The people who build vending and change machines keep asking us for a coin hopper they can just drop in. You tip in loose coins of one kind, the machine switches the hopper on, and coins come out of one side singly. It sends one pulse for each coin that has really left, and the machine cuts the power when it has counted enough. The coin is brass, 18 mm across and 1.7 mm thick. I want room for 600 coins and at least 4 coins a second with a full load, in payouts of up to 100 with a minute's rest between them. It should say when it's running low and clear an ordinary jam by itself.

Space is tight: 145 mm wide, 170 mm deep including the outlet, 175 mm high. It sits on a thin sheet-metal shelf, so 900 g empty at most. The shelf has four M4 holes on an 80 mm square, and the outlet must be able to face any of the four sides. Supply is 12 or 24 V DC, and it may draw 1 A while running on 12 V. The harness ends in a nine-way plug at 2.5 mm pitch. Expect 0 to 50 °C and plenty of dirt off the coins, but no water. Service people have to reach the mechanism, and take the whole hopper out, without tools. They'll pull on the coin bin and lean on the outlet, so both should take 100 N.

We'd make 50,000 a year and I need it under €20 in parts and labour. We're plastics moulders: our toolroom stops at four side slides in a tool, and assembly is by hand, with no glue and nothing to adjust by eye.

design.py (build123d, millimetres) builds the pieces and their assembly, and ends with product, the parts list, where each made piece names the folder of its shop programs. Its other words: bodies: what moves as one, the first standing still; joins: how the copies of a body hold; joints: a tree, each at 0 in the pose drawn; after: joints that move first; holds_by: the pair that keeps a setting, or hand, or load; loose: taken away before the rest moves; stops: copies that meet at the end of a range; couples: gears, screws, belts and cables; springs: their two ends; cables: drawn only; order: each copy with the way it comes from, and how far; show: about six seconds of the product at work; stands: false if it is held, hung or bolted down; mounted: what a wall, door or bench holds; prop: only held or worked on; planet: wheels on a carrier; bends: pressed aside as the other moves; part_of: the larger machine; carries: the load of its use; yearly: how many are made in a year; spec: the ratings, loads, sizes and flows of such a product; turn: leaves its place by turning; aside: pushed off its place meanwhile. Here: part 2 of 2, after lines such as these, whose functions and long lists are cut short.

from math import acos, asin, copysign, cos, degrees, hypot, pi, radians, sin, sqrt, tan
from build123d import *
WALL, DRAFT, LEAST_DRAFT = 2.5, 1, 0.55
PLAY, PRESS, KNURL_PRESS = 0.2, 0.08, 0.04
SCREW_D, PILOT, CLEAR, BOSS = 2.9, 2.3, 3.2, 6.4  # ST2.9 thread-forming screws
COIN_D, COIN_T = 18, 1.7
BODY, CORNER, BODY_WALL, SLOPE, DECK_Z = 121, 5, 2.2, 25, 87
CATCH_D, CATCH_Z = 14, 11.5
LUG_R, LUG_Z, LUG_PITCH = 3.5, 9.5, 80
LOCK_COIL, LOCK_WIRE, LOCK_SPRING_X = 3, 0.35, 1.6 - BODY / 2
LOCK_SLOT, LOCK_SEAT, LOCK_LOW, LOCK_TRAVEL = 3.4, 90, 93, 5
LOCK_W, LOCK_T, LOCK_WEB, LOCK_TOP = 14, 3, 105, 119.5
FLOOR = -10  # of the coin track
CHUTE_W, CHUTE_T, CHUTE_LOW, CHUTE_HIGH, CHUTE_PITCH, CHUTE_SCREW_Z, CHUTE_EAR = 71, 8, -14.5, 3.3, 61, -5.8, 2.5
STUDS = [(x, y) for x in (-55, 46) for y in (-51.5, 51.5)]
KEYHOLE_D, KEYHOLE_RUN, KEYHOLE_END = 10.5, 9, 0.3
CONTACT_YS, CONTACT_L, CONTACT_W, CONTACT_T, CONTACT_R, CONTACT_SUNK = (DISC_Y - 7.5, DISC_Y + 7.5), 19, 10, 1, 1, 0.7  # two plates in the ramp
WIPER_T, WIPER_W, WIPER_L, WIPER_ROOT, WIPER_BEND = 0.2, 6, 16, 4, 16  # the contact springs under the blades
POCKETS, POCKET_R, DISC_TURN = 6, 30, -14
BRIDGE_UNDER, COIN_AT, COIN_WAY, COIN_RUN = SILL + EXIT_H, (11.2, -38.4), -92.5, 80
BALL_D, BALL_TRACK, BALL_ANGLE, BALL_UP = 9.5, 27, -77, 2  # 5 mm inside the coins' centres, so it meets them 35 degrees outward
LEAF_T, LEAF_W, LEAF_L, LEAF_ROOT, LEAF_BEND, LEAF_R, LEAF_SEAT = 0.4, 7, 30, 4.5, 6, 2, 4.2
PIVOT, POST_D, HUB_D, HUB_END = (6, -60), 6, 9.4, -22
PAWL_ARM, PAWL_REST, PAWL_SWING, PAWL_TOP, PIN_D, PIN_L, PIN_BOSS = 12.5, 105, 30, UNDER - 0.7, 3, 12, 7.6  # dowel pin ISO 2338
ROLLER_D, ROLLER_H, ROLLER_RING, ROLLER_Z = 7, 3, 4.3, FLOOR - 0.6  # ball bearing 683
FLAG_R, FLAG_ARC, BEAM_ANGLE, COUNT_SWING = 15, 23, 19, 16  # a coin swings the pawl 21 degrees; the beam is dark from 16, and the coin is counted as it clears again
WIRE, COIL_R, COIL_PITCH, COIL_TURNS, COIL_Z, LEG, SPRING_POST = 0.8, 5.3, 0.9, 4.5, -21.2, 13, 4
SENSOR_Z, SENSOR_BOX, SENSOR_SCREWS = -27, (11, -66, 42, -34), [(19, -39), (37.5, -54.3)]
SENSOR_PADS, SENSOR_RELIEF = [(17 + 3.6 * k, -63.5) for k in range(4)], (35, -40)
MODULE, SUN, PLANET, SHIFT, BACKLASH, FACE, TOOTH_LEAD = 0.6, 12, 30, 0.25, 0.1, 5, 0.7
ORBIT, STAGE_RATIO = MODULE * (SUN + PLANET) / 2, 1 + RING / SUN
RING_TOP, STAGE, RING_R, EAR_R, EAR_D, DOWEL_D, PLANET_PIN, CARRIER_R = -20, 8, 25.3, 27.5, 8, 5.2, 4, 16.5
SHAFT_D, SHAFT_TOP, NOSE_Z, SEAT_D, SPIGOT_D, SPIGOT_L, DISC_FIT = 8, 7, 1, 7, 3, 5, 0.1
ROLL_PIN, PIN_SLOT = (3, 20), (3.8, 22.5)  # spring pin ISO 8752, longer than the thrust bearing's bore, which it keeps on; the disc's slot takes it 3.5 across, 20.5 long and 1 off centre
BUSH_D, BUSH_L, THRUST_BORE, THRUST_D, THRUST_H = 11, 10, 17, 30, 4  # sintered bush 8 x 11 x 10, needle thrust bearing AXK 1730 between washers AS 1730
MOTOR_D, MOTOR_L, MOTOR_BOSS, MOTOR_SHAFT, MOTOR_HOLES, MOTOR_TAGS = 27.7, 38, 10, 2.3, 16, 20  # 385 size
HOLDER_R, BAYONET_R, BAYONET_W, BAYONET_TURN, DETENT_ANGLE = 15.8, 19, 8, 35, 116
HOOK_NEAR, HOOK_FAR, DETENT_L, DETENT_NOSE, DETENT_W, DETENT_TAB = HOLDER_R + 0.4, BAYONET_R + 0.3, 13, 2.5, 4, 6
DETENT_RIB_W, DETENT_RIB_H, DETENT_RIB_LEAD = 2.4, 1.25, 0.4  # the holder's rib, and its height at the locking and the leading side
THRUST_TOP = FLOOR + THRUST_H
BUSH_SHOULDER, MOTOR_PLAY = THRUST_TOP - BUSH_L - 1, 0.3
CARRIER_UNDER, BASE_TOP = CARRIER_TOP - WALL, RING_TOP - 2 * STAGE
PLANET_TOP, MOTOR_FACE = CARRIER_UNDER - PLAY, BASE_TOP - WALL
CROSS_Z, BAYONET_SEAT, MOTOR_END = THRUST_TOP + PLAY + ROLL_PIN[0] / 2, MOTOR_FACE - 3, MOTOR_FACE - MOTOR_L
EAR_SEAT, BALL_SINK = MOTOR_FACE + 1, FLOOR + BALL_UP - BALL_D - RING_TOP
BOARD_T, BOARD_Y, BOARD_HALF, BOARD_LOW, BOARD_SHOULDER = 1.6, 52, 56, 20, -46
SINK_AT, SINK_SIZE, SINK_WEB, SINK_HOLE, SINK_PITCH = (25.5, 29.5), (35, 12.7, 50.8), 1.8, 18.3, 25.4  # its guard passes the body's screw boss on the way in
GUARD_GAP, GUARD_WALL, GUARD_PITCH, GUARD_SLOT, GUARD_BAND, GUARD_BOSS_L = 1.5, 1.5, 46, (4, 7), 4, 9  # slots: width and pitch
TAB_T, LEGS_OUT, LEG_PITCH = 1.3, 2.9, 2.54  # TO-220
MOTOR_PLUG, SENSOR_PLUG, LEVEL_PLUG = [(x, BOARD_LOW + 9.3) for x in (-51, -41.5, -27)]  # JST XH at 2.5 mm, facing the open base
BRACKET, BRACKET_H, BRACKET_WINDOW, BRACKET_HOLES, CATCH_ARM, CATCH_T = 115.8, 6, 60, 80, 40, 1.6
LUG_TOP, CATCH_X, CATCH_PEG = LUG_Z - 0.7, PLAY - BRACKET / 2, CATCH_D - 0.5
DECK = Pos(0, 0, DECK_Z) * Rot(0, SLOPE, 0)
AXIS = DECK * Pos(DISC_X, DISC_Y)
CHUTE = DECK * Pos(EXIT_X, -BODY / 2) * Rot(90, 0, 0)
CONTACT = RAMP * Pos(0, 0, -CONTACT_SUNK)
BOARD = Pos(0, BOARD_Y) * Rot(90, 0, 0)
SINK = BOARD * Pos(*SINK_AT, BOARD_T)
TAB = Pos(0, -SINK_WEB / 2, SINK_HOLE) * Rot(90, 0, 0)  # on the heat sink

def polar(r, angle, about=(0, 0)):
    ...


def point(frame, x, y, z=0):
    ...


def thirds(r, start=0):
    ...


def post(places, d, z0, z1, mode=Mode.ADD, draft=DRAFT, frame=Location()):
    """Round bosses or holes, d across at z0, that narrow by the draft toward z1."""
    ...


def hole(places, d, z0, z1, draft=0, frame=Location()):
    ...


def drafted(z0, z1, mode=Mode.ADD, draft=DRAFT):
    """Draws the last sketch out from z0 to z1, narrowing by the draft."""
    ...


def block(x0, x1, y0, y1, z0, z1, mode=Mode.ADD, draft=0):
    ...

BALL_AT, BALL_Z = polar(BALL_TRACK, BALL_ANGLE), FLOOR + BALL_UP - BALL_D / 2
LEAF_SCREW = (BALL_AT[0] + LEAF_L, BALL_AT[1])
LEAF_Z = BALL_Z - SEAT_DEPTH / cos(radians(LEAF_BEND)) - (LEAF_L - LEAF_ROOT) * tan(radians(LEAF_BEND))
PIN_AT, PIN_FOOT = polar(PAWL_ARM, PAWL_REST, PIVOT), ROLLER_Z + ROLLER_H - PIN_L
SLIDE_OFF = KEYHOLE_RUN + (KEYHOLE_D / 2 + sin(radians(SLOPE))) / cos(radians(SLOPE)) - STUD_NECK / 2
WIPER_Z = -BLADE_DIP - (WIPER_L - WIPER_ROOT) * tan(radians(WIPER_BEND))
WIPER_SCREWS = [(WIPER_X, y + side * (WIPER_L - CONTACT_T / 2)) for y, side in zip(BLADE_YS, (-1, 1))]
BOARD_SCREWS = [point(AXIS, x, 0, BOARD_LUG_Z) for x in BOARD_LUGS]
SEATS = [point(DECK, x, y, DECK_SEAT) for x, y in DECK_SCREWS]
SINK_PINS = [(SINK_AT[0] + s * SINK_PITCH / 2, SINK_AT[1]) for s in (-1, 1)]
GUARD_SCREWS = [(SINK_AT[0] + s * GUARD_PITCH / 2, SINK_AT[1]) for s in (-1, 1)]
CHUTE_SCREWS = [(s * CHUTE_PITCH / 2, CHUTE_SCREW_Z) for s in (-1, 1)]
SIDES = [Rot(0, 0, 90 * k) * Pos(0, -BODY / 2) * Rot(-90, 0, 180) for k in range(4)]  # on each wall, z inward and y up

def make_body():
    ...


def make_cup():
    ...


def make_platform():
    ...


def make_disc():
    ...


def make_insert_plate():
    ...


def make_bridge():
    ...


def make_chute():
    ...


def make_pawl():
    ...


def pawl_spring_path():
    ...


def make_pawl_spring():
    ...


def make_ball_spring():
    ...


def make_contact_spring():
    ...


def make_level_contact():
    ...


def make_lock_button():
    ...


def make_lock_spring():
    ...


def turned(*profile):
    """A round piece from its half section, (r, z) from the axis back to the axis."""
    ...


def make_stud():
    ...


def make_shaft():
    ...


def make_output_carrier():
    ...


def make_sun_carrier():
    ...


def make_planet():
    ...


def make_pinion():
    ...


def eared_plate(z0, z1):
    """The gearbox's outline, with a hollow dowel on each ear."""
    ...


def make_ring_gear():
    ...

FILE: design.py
def make_gearbox_base():
    near, far, half, end = HOOK_NEAR, HOOK_FAR, BAYONET_W / 2, BAYONET_SEAT - 2
    pegs = [(0, s * MOTOR_HOLES / 2) for s in (-1, 1)]
    with BuildPart() as hook:
        block(near, far + 2, -half, half + 2, MOTOR_FACE, end, draft=DRAFT)
        block(near - 1, far, -half - 1, half, MOTOR_FACE, BAYONET_SEAT, Mode.SUBTRACT)
    with BuildPart() as finger:  # its nose ramps over the holder's rib and locks square behind it; the tab pushes it free
        side = DETENT_W / 2 - PLAY
        block(near + 1.1, near + 2.8, -DETENT_W / 2, DETENT_W / 2, MOTOR_FACE, MOTOR_FACE - DETENT_L - DETENT_TAB, draft=LEAST_DRAFT)
        with BuildSketch():
            Polygon((near + 2, side), (near, side), (near, side - 0.8), (near + 1.3, -side), (near + 2, -side), align=None)
        drafted(MOTOR_FACE - DETENT_L + DETENT_NOSE, MOTOR_FACE - DETENT_L, draft=0)
    with BuildPart() as base:
        add(eared_plate(BASE_TOP, MOTOR_FACE))
        hole(thirds(EAR_R), EAR_D + 1.5, MOTOR_FACE, EAR_SEAT)
        hole([(0, 0)], MOTOR_BOSS + PLAY, BASE_TOP, MOTOR_FACE)
        post(pegs, 1.95, MOTOR_FACE, MOTOR_FACE - 1.8, draft=0)
        post(pegs, 1.95, MOTOR_FACE - 1.8, MOTOR_FACE - 2.8, draft=30)  # the motor drops onto the points when its red tag faces the mark
        block(HOLDER_R + 4.5, HOLDER_R + 7, -0.6, 0.6, MOTOR_FACE, MOTOR_FACE - 0.4)
        with BuildSketch():  # windows for the steel that forms the hooks and the detent
            with PolarLocations((near + far) / 2, 3, 60):
                Rectangle(far - near, BAYONET_W)
            with PolarLocations(near + 0.4, 1, DETENT_ANGLE):
                Rectangle(1.4, DETENT_W)
        drafted(BASE_TOP, MOTOR_FACE, Mode.SUBTRACT, draft=0)
        with PolarLocations(0, 3, 60):
            add(hook.part)
        with PolarLocations(0, 1, DETENT_ANGLE):
            add(finger.part)
    return base.part

def make_motor_holder():
    top, bottom, centre = MOTOR_FACE - 0.5, MOTOR_END - MOTOR_PLAY, [(0, 0)]
    with BuildPart() as holder:
        post(centre, 2 * HOLDER_R, top, bottom - 2, draft=LEAST_DRAFT)
        with BuildSketch():
            with PolarLocations(BAYONET_R / 2, 3, 60):
                Rectangle(BAYONET_R, BAYONET_W)
            Circle(BAYONET_R, mode=Mode.INTERSECT)
        drafted(top, BAYONET_SEAT, draft=0)
        with BuildSketch(), PolarLocations(HOLDER_R, 1, DETENT_ANGLE), Locations((0, DETENT_W / 2)):  # the rib that the detent locks; its back slopes, to pass the finger's root
            Polygon((-2, 0), (DETENT_RIB_H, 0), (DETENT_RIB_LEAD, DETENT_RIB_W), (-2, DETENT_RIB_W), align=None)
        drafted(top, top - DETENT_L - 0.5, draft=LEAST_DRAFT)
        hole(centre, MOTOR_D + 1, top, bottom, draft=LEAST_DRAFT)
        hole(centre, MOTOR_TAGS + 3.5, bottom, bottom - 2)
    return holder.part

def make_bracket():
    edge = BRACKET / 2
    holes = [(x * BRACKET_HOLES / 2, y * BRACKET_HOLES / 2) for x in (-1, 1) for y in (-1, 1)]
    with BuildPart() as bracket:
        with BuildSketch():
            RectangleRounded(BRACKET, BRACKET, 3.5)
        drafted(BRACKET_H, 0)
        chamfer(bracket.faces().sort_by(Axis.Z)[0].edges(), 1.3, 3.5, reference=bracket.faces().sort_by(Axis.Z)[0])  # room to swing in
        with BuildSketch():
            RectangleRounded(BRACKET - 2 * WALL, BRACKET - 2 * WALL, 2)
        drafted(BRACKET_H, WALL, Mode.SUBTRACT)
        fillet(bracket.faces().filter_by(Plane.XY).sort_by(Axis.Z)[1].edges(), 1)
        with BuildSketch():
            RectangleRounded(BRACKET_WINDOW, BRACKET_WINDOW, 5)
        drafted(0, WALL, Mode.SUBTRACT, draft=0)
        post(holes, 11, WALL, WALL + 1)
        hole(holes, 4.5, 0, BRACKET_H)  # M4 clearance
        for y in (-LUG_PITCH / 2, LUG_PITCH / 2):
            block(edge - WALL, edge, y - 5, y + 5, BRACKET_H, LUG_TOP)
        with BuildPart():
            post([(s * LUG_PITCH / 2, LUG_Z - 0.1) for s in (-1, 1)], 2 * LUG_R - 0.4, 0.6, BODY / 2 - edge, draft=0, frame=SIDES[1])
            split(bisect_by=Plane.XY.offset(LUG_TOP), keep=Keep.BOTTOM)
        block(CATCH_X - 2, CATCH_X + 6, -CATCH_ARM, CATCH_ARM, 0, BRACKET_H, Mode.SUBTRACT)  # the catch springs on a free length of the rim
        block(CATCH_X, CATCH_X + CATCH_T, -CATCH_ARM - 4, CATCH_ARM + 4, 0, BRACKET_H + 2, draft=DRAFT)
        block(CATCH_X, CATCH_X + 2.2, -7, 7, 0, CATCH_Z + CATCH_D / 2, draft=DRAFT)
        with BuildPart():
            post([(0, CATCH_Z)], CATCH_PEG, 0.8, 3.5, draft=0, frame=SIDES[3])
            split(bisect_by=Plane((CATCH_X + 0.3, 0, CATCH_Z + CATCH_D / 2), z_dir=(-1, 0, 0.3)), keep=Keep.BOTTOM)
    return bracket.part


def make_main_board():
    top = lambda x: DECK_Z - 15 / cos(radians(SLOPE)) - x * tan(radians(SLOPE))
    with BuildPart() as board:
        with BuildSketch():
            Polygon((-BOARD_HALF, BOARD_LOW), (BOARD_HALF, BOARD_LOW), (BOARD_HALF, top(BOARD_HALF)), (BOARD_SHOULDER, top(BOARD_SHOULDER)),
                    (-BOARD_HALF, top(BOARD_SHOULDER)), align=None)
        extrude(amount=BOARD_T)
        hole([(p.X, p.Z) for p in BOARD_SCREWS], CLEAR, 0, BOARD_T)
        hole(SINK_PINS, 2.5, 0, BOARD_T)
        hole(GUARD_SCREWS, CLEAR, 0, BOARD_T)
    return board.part


def make_sink_guard():
    """A cage over the heat sink; its slots run out through the end, so that the tool needs no slides."""
    width, depth, height = SINK_SIZE
    bosses, end = [(s * GUARD_PITCH / 2, 0) for s in (-1, 1)], height + GUARD_GAP
    slot, pitch = GUARD_SLOT
    with BuildPart() as guard:
        with BuildSketch():
            RectangleRounded(width + 2 * (GUARD_GAP + GUARD_WALL), depth + 2 * (GUARD_GAP + GUARD_WALL), 1 + GUARD_WALL)
        drafted(0, end + GUARD_WALL, draft=LEAST_DRAFT)
        post(bosses, BOSS, 0, GUARD_BOSS_L)
        with BuildSketch():
            RectangleRounded(width + 2 * GUARD_GAP, depth + 2 * GUARD_GAP, 1)
        drafted(0, end, Mode.SUBTRACT, LEAST_DRAFT)
        for x in (k * pitch for k in range(-2, 3)):
            for side in (-1, 1):  # a tie stays across the middle of the end
                block(x - slot / 2, x + slot / 2, 3 * side, depth * side, end + GUARD_WALL, GUARD_BAND, Mode.SUBTRACT, LEAST_DRAFT)
        hole(bosses, PILOT, 0, GUARD_BOSS_L)
    return guard.part


def make_sensor_board():
    with BuildPart() as board:
        block(*SENSOR_BOX[::2], *SENSOR_BOX[1::2], 0, BOARD_T)
        hole([*SENSOR_SCREWS, SENSOR_RELIEF], CLEAR, 0, BOARD_T)  # the leads are laced through the third hole
    return board.part


# Bought parts

def tube(d, bore, z0, z1):
    return turned((bore / 2, z0), (d / 2, z0), (d / 2, z1), (bore / 2, z1))


def make_screw(length, d=SCREW_D, point_d=0.6):
    with BuildPart() as screw:
        add(turned((0, -length), (point_d / 2, -length), (d / 2, d - point_d - length), (d / 2, 0), (2.75, 0), (2.75, 1.4), (1.8, 2.4), (0, 2.4)))
        for x, y in ((1.5, 0.35), (0.35, 1.5)):
            block(-x, x, -y, y, 1, 2.4, Mode.SUBTRACT)
    return screw.part


def make_nut():
    with BuildPart() as nut:
        with BuildSketch():
            RegularPolygon(2.75, 6, major_radius=False)
            Circle(1.5, mode=Mode.SUBTRACT)
        extrude(amount=2.4)
        add(tube(5.2, 3, 2.4, 4))
    return nut.part


def make_motor():
    with BuildPart() as motor:
        post([(0, 0)], MOTOR_D, 0, -MOTOR_L, draft=0)
        post([(0, 0)], MOTOR_BOSS, WALL, -MOTOR_L - 3, draft=0)
        hole([(0, 0)], MOTOR_SHAFT + 0.05, WALL, -MOTOR_L)
        hole([(0, s * MOTOR_HOLES / 2) for s in (-1, 1)], 2.1, 0, -3)
        for x in (-MOTOR_TAGS / 2, MOTOR_TAGS / 2):
            block(x - 0.25, x + 0.25, -1.4, 1.4, -MOTOR_L, -MOTOR_L - 5)
    return motor.part


def make_light_barrier():
    with BuildPart() as fork:
        block(-6.6, 6.6, -3, 3, 0, 10.4)
        block(-2.5, 2.5, -3, 3, 2.6, 10.4, Mode.SUBTRACT)
    return fork.part


def make_heat_sink():
    width, depth, height = SINK_SIZE
    with BuildPart() as sink:
        with BuildSketch():
            Rectangle(width, depth)
            with GridLocations(0, depth, 1, 2):
                Rectangle(16.3, depth - SINK_WEB, mode=Mode.SUBTRACT)
            with GridLocations(width, depth / 2 - 0.6, 2, 2):
                Rectangle(16, 3.4, mode=Mode.SUBTRACT)
        extrude(amount=height)
        post([(s * SINK_PITCH / 2, 0) for s in (-1, 1)], 2.3, 0, -3.5, draft=0)
        hole([(0, 0)], CLEAR, 0, -SINK_WEB, frame=TAB)
    return sink.part


def make_regulator():
    with BuildPart() as transistor:
        block(-5, 5, -12.8, 2.8, 0, TAB_T)
        block(-5, 5, -12.8, -3.6, TAB_T, 4.4)
        hole([(0, 0)], 3.6, 0, TAB_T)
        for x in (-LEG_PITCH, 0, LEG_PITCH):
            block(x - 0.4, x + 0.4, -SINK_HOLE, -12.8, LEGS_OUT - 0.25, LEGS_OUT + 0.25)
    return transistor.part


if __name__ == "__main__":
    UP = Rot(180, 0, 0)  # a screw driven in from below
    planet, stud, contact, ring_gear = make_planet(), make_stud(), make_level_contact(), make_ring_gear()
    wiper = make_contact_spring()
    short_screw, screw, long_screw = make_screw(6.5), make_screw(9.5), make_screw(25)
    assembly = Compound(children=[
        Location() * make_body(),  # Body-1

        Location() * make_cup(),  # Cup-1
        Location() * make_bracket(),  # Bracket-1
        AXIS * make_platform(),  # Platform-1
        CHUTE * make_chute(),  # Chute-1
        AXIS * make_bridge(),  # Bridge-1
        AXIS * Pos(0, 0, FLOOR) * make_insert_plate(),  # Insert plate-1
        AXIS * Rot(0, 0, DISC_TURN) * make_disc(),  # Disc-1
        *[DECK * Pos(x, y) * stud for x, y in STUDS],  # Stud
        *[CONTACT * Pos(0, y) * contact for y in CONTACT_YS],  # Level contact
        *[DECK * Pos(x, y, WIPER_Z) * Rot(0, 0, turn) * wiper for (x, y), turn in zip(WIPER_SCREWS, (90, -90))],  # Contact spring
        Location() * make_lock_button(),  # Lock button-1
        Pos(LOCK_SPRING_X, 0, LOCK_SEAT) * make_lock_spring(),  # Lock spring-1
        AXIS * Pos(*PIVOT) * make_pawl(),  # Pawl-1
        AXIS * Pos(*PIN_AT, PIN_FOOT) * tube(PIN_D, 0, 0, PIN_L),  # Pawl pin-1
        AXIS * Pos(*PIN_AT, ROLLER_Z) * tube(ROLLER_RING, PIN_D, 0, ROLLER_H),  # Roller inner-1
        AXIS * Pos(*PIN_AT, ROLLER_Z) * tube(ROLLER_D, ROLLER_RING + 0.1, 0, ROLLER_H),  # Roller-1
        AXIS * Pos(*PIVOT, COIL_Z) * make_pawl_spring(),  # Pawl spring-1
        AXIS * Pos(*PIVOT, HUB_END - PLAY - 1) * tube(12, CLEAR, 0, 1),  # Washer-1
        AXIS * Pos(*BALL_AT, BALL_Z) * Sphere(BALL_D / 2),  # Ball-1
        AXIS * Pos(*LEAF_SCREW, LEAF_Z) * Rot(0, 0, 180) * make_ball_spring(),  # Ball spring-1
        AXIS * Pos(0, 0, THRUST_TOP) * tube(BUSH_D, SHAFT_D, -BUSH_L, 0),  # Bush-1
        AXIS * Pos(0, 0, FLOOR) * tube(THRUST_D, THRUST_BORE, 0, THRUST_H - 1),  # Thrust bearing-1
        AXIS * Pos(0, 0, FLOOR) * tube(THRUST_D, THRUST_BORE, THRUST_H - 1, THRUST_H),  # Thrust washer-1
        AXIS * make_shaft(),  # Shaft-1
        AXIS * Pos(0, 0, CROSS_Z) * Rot(0, 0, DISC_TURN) * Rot(0, 90, 0) * tube(ROLL_PIN[0], 1.8, -ROLL_PIN[1] / 2, ROLL_PIN[1] / 2),  # Roll pin-1
        AXIS * make_output_carrier(),  # Output carrier-1
        AXIS * Pos(0, 0, -STAGE) * make_sun_carrier(),  # Sun carrier-1
        *[AXIS * Pos(x, y, PLANET_TOP - k * STAGE) * Rot(0, 0, 180 / PLANET) * planet for k in (0, 1) for x, y in thirds(ORBIT)],  # Planet
        *[AXIS * Pos(0, 0, RING_TOP - k * STAGE) * ring_gear for k in (0, 1)],  # Ring gear
        AXIS * make_gearbox_base(),  # Gearbox base-1
        AXIS * Pos(0, 0, PLANET_TOP - STAGE) * make_pinion(),  # Pinion-1
        AXIS * Pos(0, 0, MOTOR_FACE) * make_motor(),  # Motor-1
        AXIS * Pos(0, 0, MOTOR_FACE) * tube(MOTOR_SHAFT, 0, -MOTOR_L, PLANET_TOP - STAGE - MOTOR_FACE),  # Motor shaft-1
        AXIS * make_motor_holder(),  # Motor holder-1
        AXIS * Pos(0, 0, SENSOR_Z - BOARD_T) * make_sensor_board(),  # Sensor board-1
        AXIS * Pos(*polar(FLAG_R, BEAM_ANGLE, PIVOT), SENSOR_Z) * Rot(0, 0, BEAM_ANGLE) * make_light_barrier(),  # Light barrier-1
        BOARD * make_main_board(),  # Main board-1
        SINK * make_heat_sink(),  # Heat sink-1
        SINK * make_sink_guard(),  # Sink guard-1
        SINK * TAB * make_regulator(),  # Regulator-1
        SINK * TAB * Pos(0, 0, TAB_T) * make_screw(8, 3, 2.4),  # Sink screw-1
        SINK * TAB * Pos(0, 0, -SINK_WEB) * UP * make_nut(),  # Sink nut-1
        *[AXIS * Pos(x, y, EAR_SEAT) * UP * long_screw for x, y in thirds(EAR_R)],  # Gearbox screw
        AXIS * Pos(*LEAF_SCREW, LEAF_Z - LEAF_T) * UP * short_screw,  # Leaf screw-1
        *[DECK * Pos(x, y, WIPER_Z - WIPER_T) * UP * short_screw for x, y in WIPER_SCREWS],  # Leaf screw
        AXIS * Pos(*PIVOT, HUB_END - PLAY - 1) * UP * screw,  # Screw-1
        *[AXIS * Pos(x, y, SENSOR_Z - BOARD_T) * UP * screw for x, y in SENSOR_SCREWS],  # Screw
        *[BOARD * Pos(p.X, p.Z) * UP * screw for p in BOARD_SCREWS],  # Screw
        *[CHUTE * Pos(x, y, CHUTE_EAR) * screw for x, y in CHUTE_SCREWS],  # Screw
        *[Pos(seat) * screw for seat in SEATS],  # Screw
        *[BOARD * Pos(x, y) * UP * screw for x, y in GUARD_SCREWS],  # Screw
        AXIS * Pos(*COIN_AT, FLOOR) * tube(COIN_D, 0, 0, COIN_T),  # Coin-1
    ])

MOTOR_TYPE = "DC motor, 385 size, 12 V 10 W 4300 rpm, 3 A stall, ordered with a knurled shaft 2.3 x 7.7"
THRUST_TYPE = "needle thrust bearing AXK 1730 with two washers AS 1730, 17 x 30 x 4"
DOWNHILL, NORMAL = point(Rot(0, SLOPE, 0), 1, 0), point(Rot(0, SLOPE, 0), 0, 0, 1)
ACROSS, ABOVE = Vector(0, 1, 0), Vector(0, 0, 1)


def made(name, material, finish, **more):
    return {name: {"folder": name.lower().replace(" ", "_"), "material": material, "finish": finish, **more}}


def copies(name, *numbers):
    return [f"{name}-{n}" for n in numbers]


def hinge(name, on, at=(0, 0), **more):
    return {"name": name, "type": "hinge", "on": on, "moves": name, "at": point(AXIS, *at, RING_TOP), "axis": NORMAL, **more}


def put(names, way, travel=30, **more):
    return {"put": [names] if isinstance(names, str) else names, "from": way, "travel": travel, **more}


def lead(finish, *route):
    return {"d": 1.2, "finish": f"{finish} plastic", "through": [[body, at, way] for body, at, way in route]}


def plug(at, pin):
    return [("frame", point(BOARD, at[0] + 2.5 * pin, y, BOARD_T + 2), -ABOVE) for y in (at[1], BOARD_LOW - 2)]


GREY, DARK, WHITE = "#8d9298 plastic", "#3c4046 plastic", "white plastic"
PLANETS = [(f"planet {3 * k + n + 1}", carrier_body, at) for k, carrier_body in enumerate(("disc", "carrier")) for n, at in enumerate(thirds(ORBIT))]
PLANET_RATIO = -SUN / PLANET * (1 - 1 / STAGE_RATIO)
LEG_TIPS = [point(AXIS * Pos(*PIVOT, COIL_Z), *tip) for tip in (pawl_spring_path()[0] @ 0, pawl_spring_path()[2] @ 1)]
TURNS = STAGE_RATIO**2
PAYOUT = [(18, 0, 0, 0.4), (25, 4, 12.8, 0.3), (32, 8, 20.8, 0.3), (39.5, 12, 24.3, 0.4), (41, 15, 22.7, 0.15), (42, 17, 17, 0.1), (43, 20, 0, 0.1),
          (58, COIN_RUN, 0, 0.6)]

product = {
    "name": "Coin payout hopper", "yearly": 50000, "part_of": "vending or change machine", "stands": False, "mounted": ["Bracket-1"],
    "pieces": {
        **made("Body", "ABS", GREY), **made("Cup", "ABS", GREY), **made("Chute", "ABS", GREY),
        **made("Bracket", "PA6-GF30", DARK), **made("Platform", "PA6-GF30", DARK),
        **made("Disc", "acetal (POM)", WHITE), **made("Bridge", "acetal (POM)", WHITE), **made("Planet", "acetal (POM)", WHITE),
        **made("Pawl", "acetal (POM)", "black plastic"), **made("Lock button", "acetal (POM)", "red plastic"),
        **made("Ring gear", "PA6", DARK), **made("Sun carrier", "PA6-GF30", DARK), **made("Output carrier", "PA6-GF30", DARK),
        **made("Gearbox base", "PA6", DARK), **made("Motor holder", "PA6", DARK), **made("Sink guard", "PA6-GF30", DARK),
        **made("Pinion", "PA6", DARK), **made("Shaft", "free-cutting steel 11SMnPb30", "steel"),
        **made("Stud", "cold-heading steel C10C", "zinc steel"), **made("Level contact", "brass C260", "nickel"),
        **made("Insert plate", "stainless steel 304", "stainless steel"), **made("Contact spring", "phosphor bronze", "nickel", flexible=True),
        **made("Ball spring", "spring steel", "steel", flexible=True), **made("Pawl spring", "spring steel", "steel", flexible=True),
        **made("Lock spring", "spring steel", "steel"),
        **made("Main board", "FR4", "green"), **made("Sensor board", "FR4", "green"),
        "Motor": {"bought": MOTOR_TYPE, "finish": "zinc steel", "material": "steel", "grams": 68},
        "Motor shaft": {"bought": MOTOR_TYPE, "finish": "steel", "material": "steel", "grams": 2},
        "Thrust bearing": {"bought": THRUST_TYPE, "finish": "steel", "material": "steel"},
        "Thrust washer": {"bought": THRUST_TYPE, "finish": "steel", "material": "steel"},
        "Bush": {"bought": "sintered bronze bush 8 x 11 x 10", "finish": "bronze", "material": "bronze"},
        "Roll pin": {"bought": "spring pin ISO 8752 3 x 20", "finish": "blackened steel", "material": "spring steel"},
        "Washer": {"bought": "fender washer 3.2 x 12 x 1", "finish": "zinc steel", "material": "steel"},
        "Light barrier": {"bought": "slotted light barrier ITR9608, 5 mm gap", "finish": "black plastic", "material": "PC", "grams": 1},
        "Regulator": {"bought": "Darlington transistor TIP120, TO-220", "finish": "black plastic", "grams": 2},
        "Heat sink": {"bought": "extruded TO-220 heat sink 35 x 12.7 x 50.8 with tinned solder pins, 9 K/W", "finish": "black aluminium", "material": "aluminium"},
        "Pawl pin": {"bought": "ISO2338 3x12"}, "Roller inner": {"bought": "BEARING 683"}, "Roller": {"bought": "BEARING 683"}, "Ball": {"bought": "BALL 9.5"},
        "Screw": {"bought": "TAPPING 2.9x9.5"}, "Leaf screw": {"bought": "TAPPING 2.9x6.5"}, "Gearbox screw": {"bought": "TAPPING 2.9x25"},
        "Sink screw": {"bought": "ISO7045 M3x8"}, "Sink nut": {"bought": "ISO10511 M3"},
        "Coin": {"bought": "coin 18 x 1.7", "finish": "brass", "material": "brass", "prop": True},
    },
    "bodies": {
        "frame": ["Body-1"], "cup": ["Cup-1", *copies("Level contact", 1, 2)], "lock": ["Lock button-1"],
        "motor": ["Motor shaft-1", "Pinion-1"], "carrier": ["Sun carrier-1"],
        "disc": ["Shaft-1", "Output carrier-1", "Roll pin-1", "Thrust washer-1", "Disc-1"],
        **{f"planet {n}": [f"Planet-{n}"] for n in range(1, 7)},
        "pawl": ["Pawl-1", "Pawl pin-1", "Roller inner-1"], "roller": ["Roller-1"], "ball": ["Ball-1"], "coin": ["Coin-1"],
    },
    "joins": [  # studs, shaft and motor shaft are knurled, and drawn smooth
        *[[stud, "Platform-1", "press"] for stud in copies("Stud", 1, 2, 3, 4)],
        *[[contact, "Cup-1", join] for contact in copies("Level contact", 1, 2) for join in ("press", "snap")],
        ["Bush-1", "Platform-1", "press"], ["Pawl pin-1", "Pawl-1", "press"], ["Roller inner-1", "Pawl pin-1", "press"],
        ["Shaft-1", "Output carrier-1", "press"], ["Roll pin-1", "Shaft-1", "press"], ["Pinion-1", "Motor shaft-1", "press"],
        ["Motor holder-1", "Gearbox base-1", "snap"],  # a bayonet, of which only the detent snaps
        ["Bracket-1", "Body-1", "snap"], ["Bridge-1", "Platform-1", "snap"],
        ["Light barrier-1", "Sensor board-1", "solder"], ["Regulator-1", "Main board-1", "solder"], ["Heat sink-1", "Main board-1", "solder"],
    ],

    "joints": [
        hinge("motor", "frame"), hinge("carrier", "frame"), hinge("disc", "frame"),
        *[hinge(name, on, at) for name, on, at in PLANETS],
        hinge("pawl", "frame", PIVOT, range=[0, PAWL_SWING]), hinge("roller", "pawl", PIN_AT),
        {"name": "ball", "type": "slide", "on": "frame", "moves": "ball", "at": point(AXIS, *BALL_AT, BALL_Z), "axis": -NORMAL, "range": [0, BALL_SINK], "holds_by": ["Ball-1", "Ball spring-1"]},
        # the coin lies free: the disc carries it round to here, and it leaves on a curve between plate and pawl, not on this line
        {"name": "coin", "type": "slide", "on": "frame", "moves": "coin", "at": point(AXIS, *COIN_AT, FLOOR), "axis": point(Rot(0, SLOPE, 0), *polar(1, COIN_WAY)),
         "range": [0, COIN_RUN], "loose": True, "after": {"pawl": PAWL_SWING}},
        {"name": "lock", "type": "slide", "on": "frame", "moves": "lock", "at": [-BODY / 2, 0, LOCK_WEB], "axis": -ABOVE, "range": [0, LOCK_TRAVEL]},
        # at the end of its slide the cup lifts off the studs
        {"name": "cup", "type": "slide", "on": "frame", "moves": "cup", "at": point(DECK, 0, 0), "axis": -DOWNHILL, "range": [0, SLIDE_OFF],
         "after": {"lock": LOCK_TRAVEL}, "holds_by": ["Lock button-1", "Cup-1"]},
    ],
    "stops": [
        *[{"joint": "pawl", "at": at, "between": ["Pawl-1", "Platform-1"]} for at in (0, PAWL_SWING)],
        {"joint": "ball", "at": 0, "between": ["Ball-1", "Platform-1"]},
        {"joint": "ball", "at": BALL_SINK, "between": ["Ball-1", "Ring gear-1"]},
        {"joint": "lock", "at": 0, "between": ["Lock button-1", "Platform-1"]}, {"joint": "lock", "at": LOCK_TRAVEL, "between": ["Lock button-1", "Body-1"]},
        *[{"joint": "cup", "at": at, "between": ["Cup-1", "Stud-1"]} for at in (0, SLIDE_OFF)],
    ],
    "couples": [
        # the planets also roll in the fixed rings; each couple names only their mesh with the sun
        *[{"follows": f"planet {n}", "drive": "motor", "ratio": PLANET_RATIO, "between": [f"Planet-{n}", "Pinion-1"], "planet": True} for n in (4, 5, 6)],
        {"follows": "carrier", "drive": "motor", "ratio": 1 / STAGE_RATIO, "between": ["Planet-4", "Pinion-1"], "planet": True},
        *[{"follows": f"planet {n}", "drive": "carrier", "ratio": PLANET_RATIO, "between": [f"Planet-{n}", "Sun carrier-1"], "planet": True} for n in (1, 2, 3)],
        {"follows": "disc", "drive": "carrier", "ratio": 1 / STAGE_RATIO, "between": ["Planet-1", "Sun carrier-1"], "planet": True},
    ],
    "bends": [["Ball spring-1", "Ball-1"], *[[f"Contact spring-{n}", f"Level contact-{n}"] for n in (1, 2)]],
    "springs": [
        {"copy": "Pawl spring-1", "from": ["frame", LEG_TIPS[0]], "to": ["pawl", LEG_TIPS[1]]},
        {"copy": "Lock spring-1", "from": ["frame", [LOCK_SPRING_X, 0, LOCK_SEAT]], "to": ["lock", [LOCK_SPRING_X, 0, LOCK_WEB]]},
    ],
    "cables": [
        *[lead(colour, *plug(MOTOR_PLUG, k), ("frame", point(AXIS, x, 22, MOTOR_END - 2), -ACROSS), ("frame", point(AXIS, x, 1.4, MOTOR_END - 4.5), -ACROSS))
          for k, (colour, x) in enumerate((("black", -MOTOR_TAGS / 2), ("red", MOTOR_TAGS / 2)))],
        *[lead(colour, *plug(SENSOR_PLUG, k), ("frame", [-13, 32, 14 + 1.3 * k], (1, 0, 0)), ("frame", [2, -8, 40 + 1.3 * k], -ACROSS),
               ("frame", point(AXIS, 42, -30 + 1.3 * k, -26), NORMAL),
               ("frame", point(AXIS, *polar(0.9, 90 * k, SENSOR_RELIEF), SENSOR_Z - BOARD_T / 2), -NORMAL), ("frame", point(AXIS, 24 + 1.3 * k, -52, -35), -ACROSS),
               ("frame", point(AXIS, *SENSOR_PADS[k], SENSOR_Z - BOARD_T), NORMAL)) for k, colour in enumerate(("red", "black", "yellow", "blue"))],
        # the level leads end in ring tags under the contact springs' screws
        *[lead("white", *plug(LEVEL_PLUG, k), ("frame", [43, 34 + 2 * k, 15], (1, 0, 0)), ("frame", [52, y, 36], ABOVE),
               ("frame", point(DECK, x, y, WIPER_Z - WIPER_T - 2), NORMAL)) for k, (x, y) in enumerate(WIPER_SCREWS)],
    ],
    "order": [
        put("Body-1", ABOVE), put("Lock spring-1", ABOVE, 40), put("Lock button-1", ABOVE, 40),
        {"group": "chassis", "steps": [
            put("Platform-1", NORMAL), put(["Bush-1", *copies("Stud", 1, 2, 3, 4)], NORMAL),
            put("Ball-1", -NORMAL), put("Ball spring-1", -NORMAL), put(copies("Contact spring", 1, 2), -NORMAL), put(copies("Leaf screw", 1, 2, 3), -NORMAL),
            {"group": "pawl", "steps": [put("Pawl-1", NORMAL), put("Pawl pin-1", NORMAL), put(["Roller inner-1", "Roller-1"], NORMAL)]},
            put("@pawl", -NORMAL), put("Pawl spring-1", -NORMAL), put("Washer-1", -NORMAL), put("Screw-1", -NORMAL),
            {"group": "sensor", "steps": [put("Sensor board-1", NORMAL), put("Light barrier-1", NORMAL)]},
            put("@sensor", -NORMAL), put(copies("Screw", 2, 3), -NORMAL),
            {"group": "output", "steps": [put("Output carrier-1", NORMAL), put("Shaft-1", NORMAL)]},
            put("@output", -NORMAL, 40), put(["Thrust bearing-1", "Thrust washer-1"], NORMAL),
            put("Roll pin-1", point(Rot(0, SLOPE, 0), *polar(1, DISC_TURN)), 16),
            put("Ring gear-1", -NORMAL), put(copies("Planet", 1, 2, 3), -NORMAL), put("Sun carrier-1", -NORMAL),
            put("Ring gear-2", -NORMAL), put(copies("Planet", 4, 5, 6), -NORMAL), put("Gearbox base-1", -NORMAL),
            put(copies("Gearbox screw", 1, 2, 3), -NORMAL, 40),
            {"group": "motor", "steps": [put(["Motor-1", "Motor shaft-1"], NORMAL), put("Pinion-1", NORMAL)]},
            put("@motor", -NORMAL),
            put("Motor holder-1", -NORMAL, 50, turn={"at": point(AXIS, 0, 0), "axis": NORMAL, "angle": -BAYONET_TURN}),
            {"group": "sink", "steps": [put("Heat sink-1", ABOVE), put("Regulator-1", -ABOVE), put("Sink screw-1", -ABOVE), put("Sink nut-1", ABOVE)]},
            {"group": "board", "steps": [put("Main board-1", ACROSS), put("@sink", -ACROSS), put("Sink guard-1", -ACROSS, 60), put(copies("Screw", 12, 13), ACROSS)]},
            put("@board", ACROSS, 70), put(copies("Screw", 4, 5), ACROSS),
        ]},
        put("@chassis", ABOVE, 130), put(copies("Screw", 8, 9, 10, 11), ABOVE, 70),
        put("Coin-1", NORMAL),
        put("Insert plate-1", NORMAL), put("Bridge-1", NORMAL), put("Disc-1", NORMAL),
        put("Chute-1", -ACROSS), put(copies("Screw", 6, 7), -ACROSS, 40),
        {"group": "cup", "steps": [put("Cup-1", ABOVE), put(copies("Level contact", 1, 2), ABOVE, 90)]},
        {"put": ["@cup"], "path": [-DOWNHILL * KEYHOLE_RUN, ABOVE * 30], "aside": {"Lock button-1": -ABOVE * LOCK_TRAVEL}},
        # in use the bracket is screwed to the host first, and the hopper is swung onto it
        {"put": ["Bracket-1"], "turn": {"at": [BRACKET / 2, 0, LUG_Z - LUG_R], "axis": ACROSS, "angle": -11}, "path": [[-4, 0, 0], [0, 0, -30]]},
    ],
    "carries": [{"on": ["Disc-1", "Cup-1"], "newtons": 45}],
    "spec": {"size": [125, None, 153], "grams": 780, "volts": 12, "watts": 10,
             "work": [{"drive": "motor", "by": "motor", "out": "disc", "travel": 360 / TURNS, "newtons": 700, "rated": 20}],
             "loads": [{"joint": "disc", "newton_metres": 2}, {"on": "Chute-1", "newtons": 100, "way": -ABOVE},
                       *[{"on": "Cup-1", "newtons": 100, "way": way} for way in (-DOWNHILL, ABOVE)]]},
    "show": [
        *[{"move": {"motor": -disc * TURNS, "coin": coin, "pawl": pawl}, "seconds": seconds, "steady": True} for disc, coin, pawl, seconds in PAYOUT],
        {"move": {"motor": -360 * TURNS}, "seconds": 3.6, "steady": True},
    ],
}
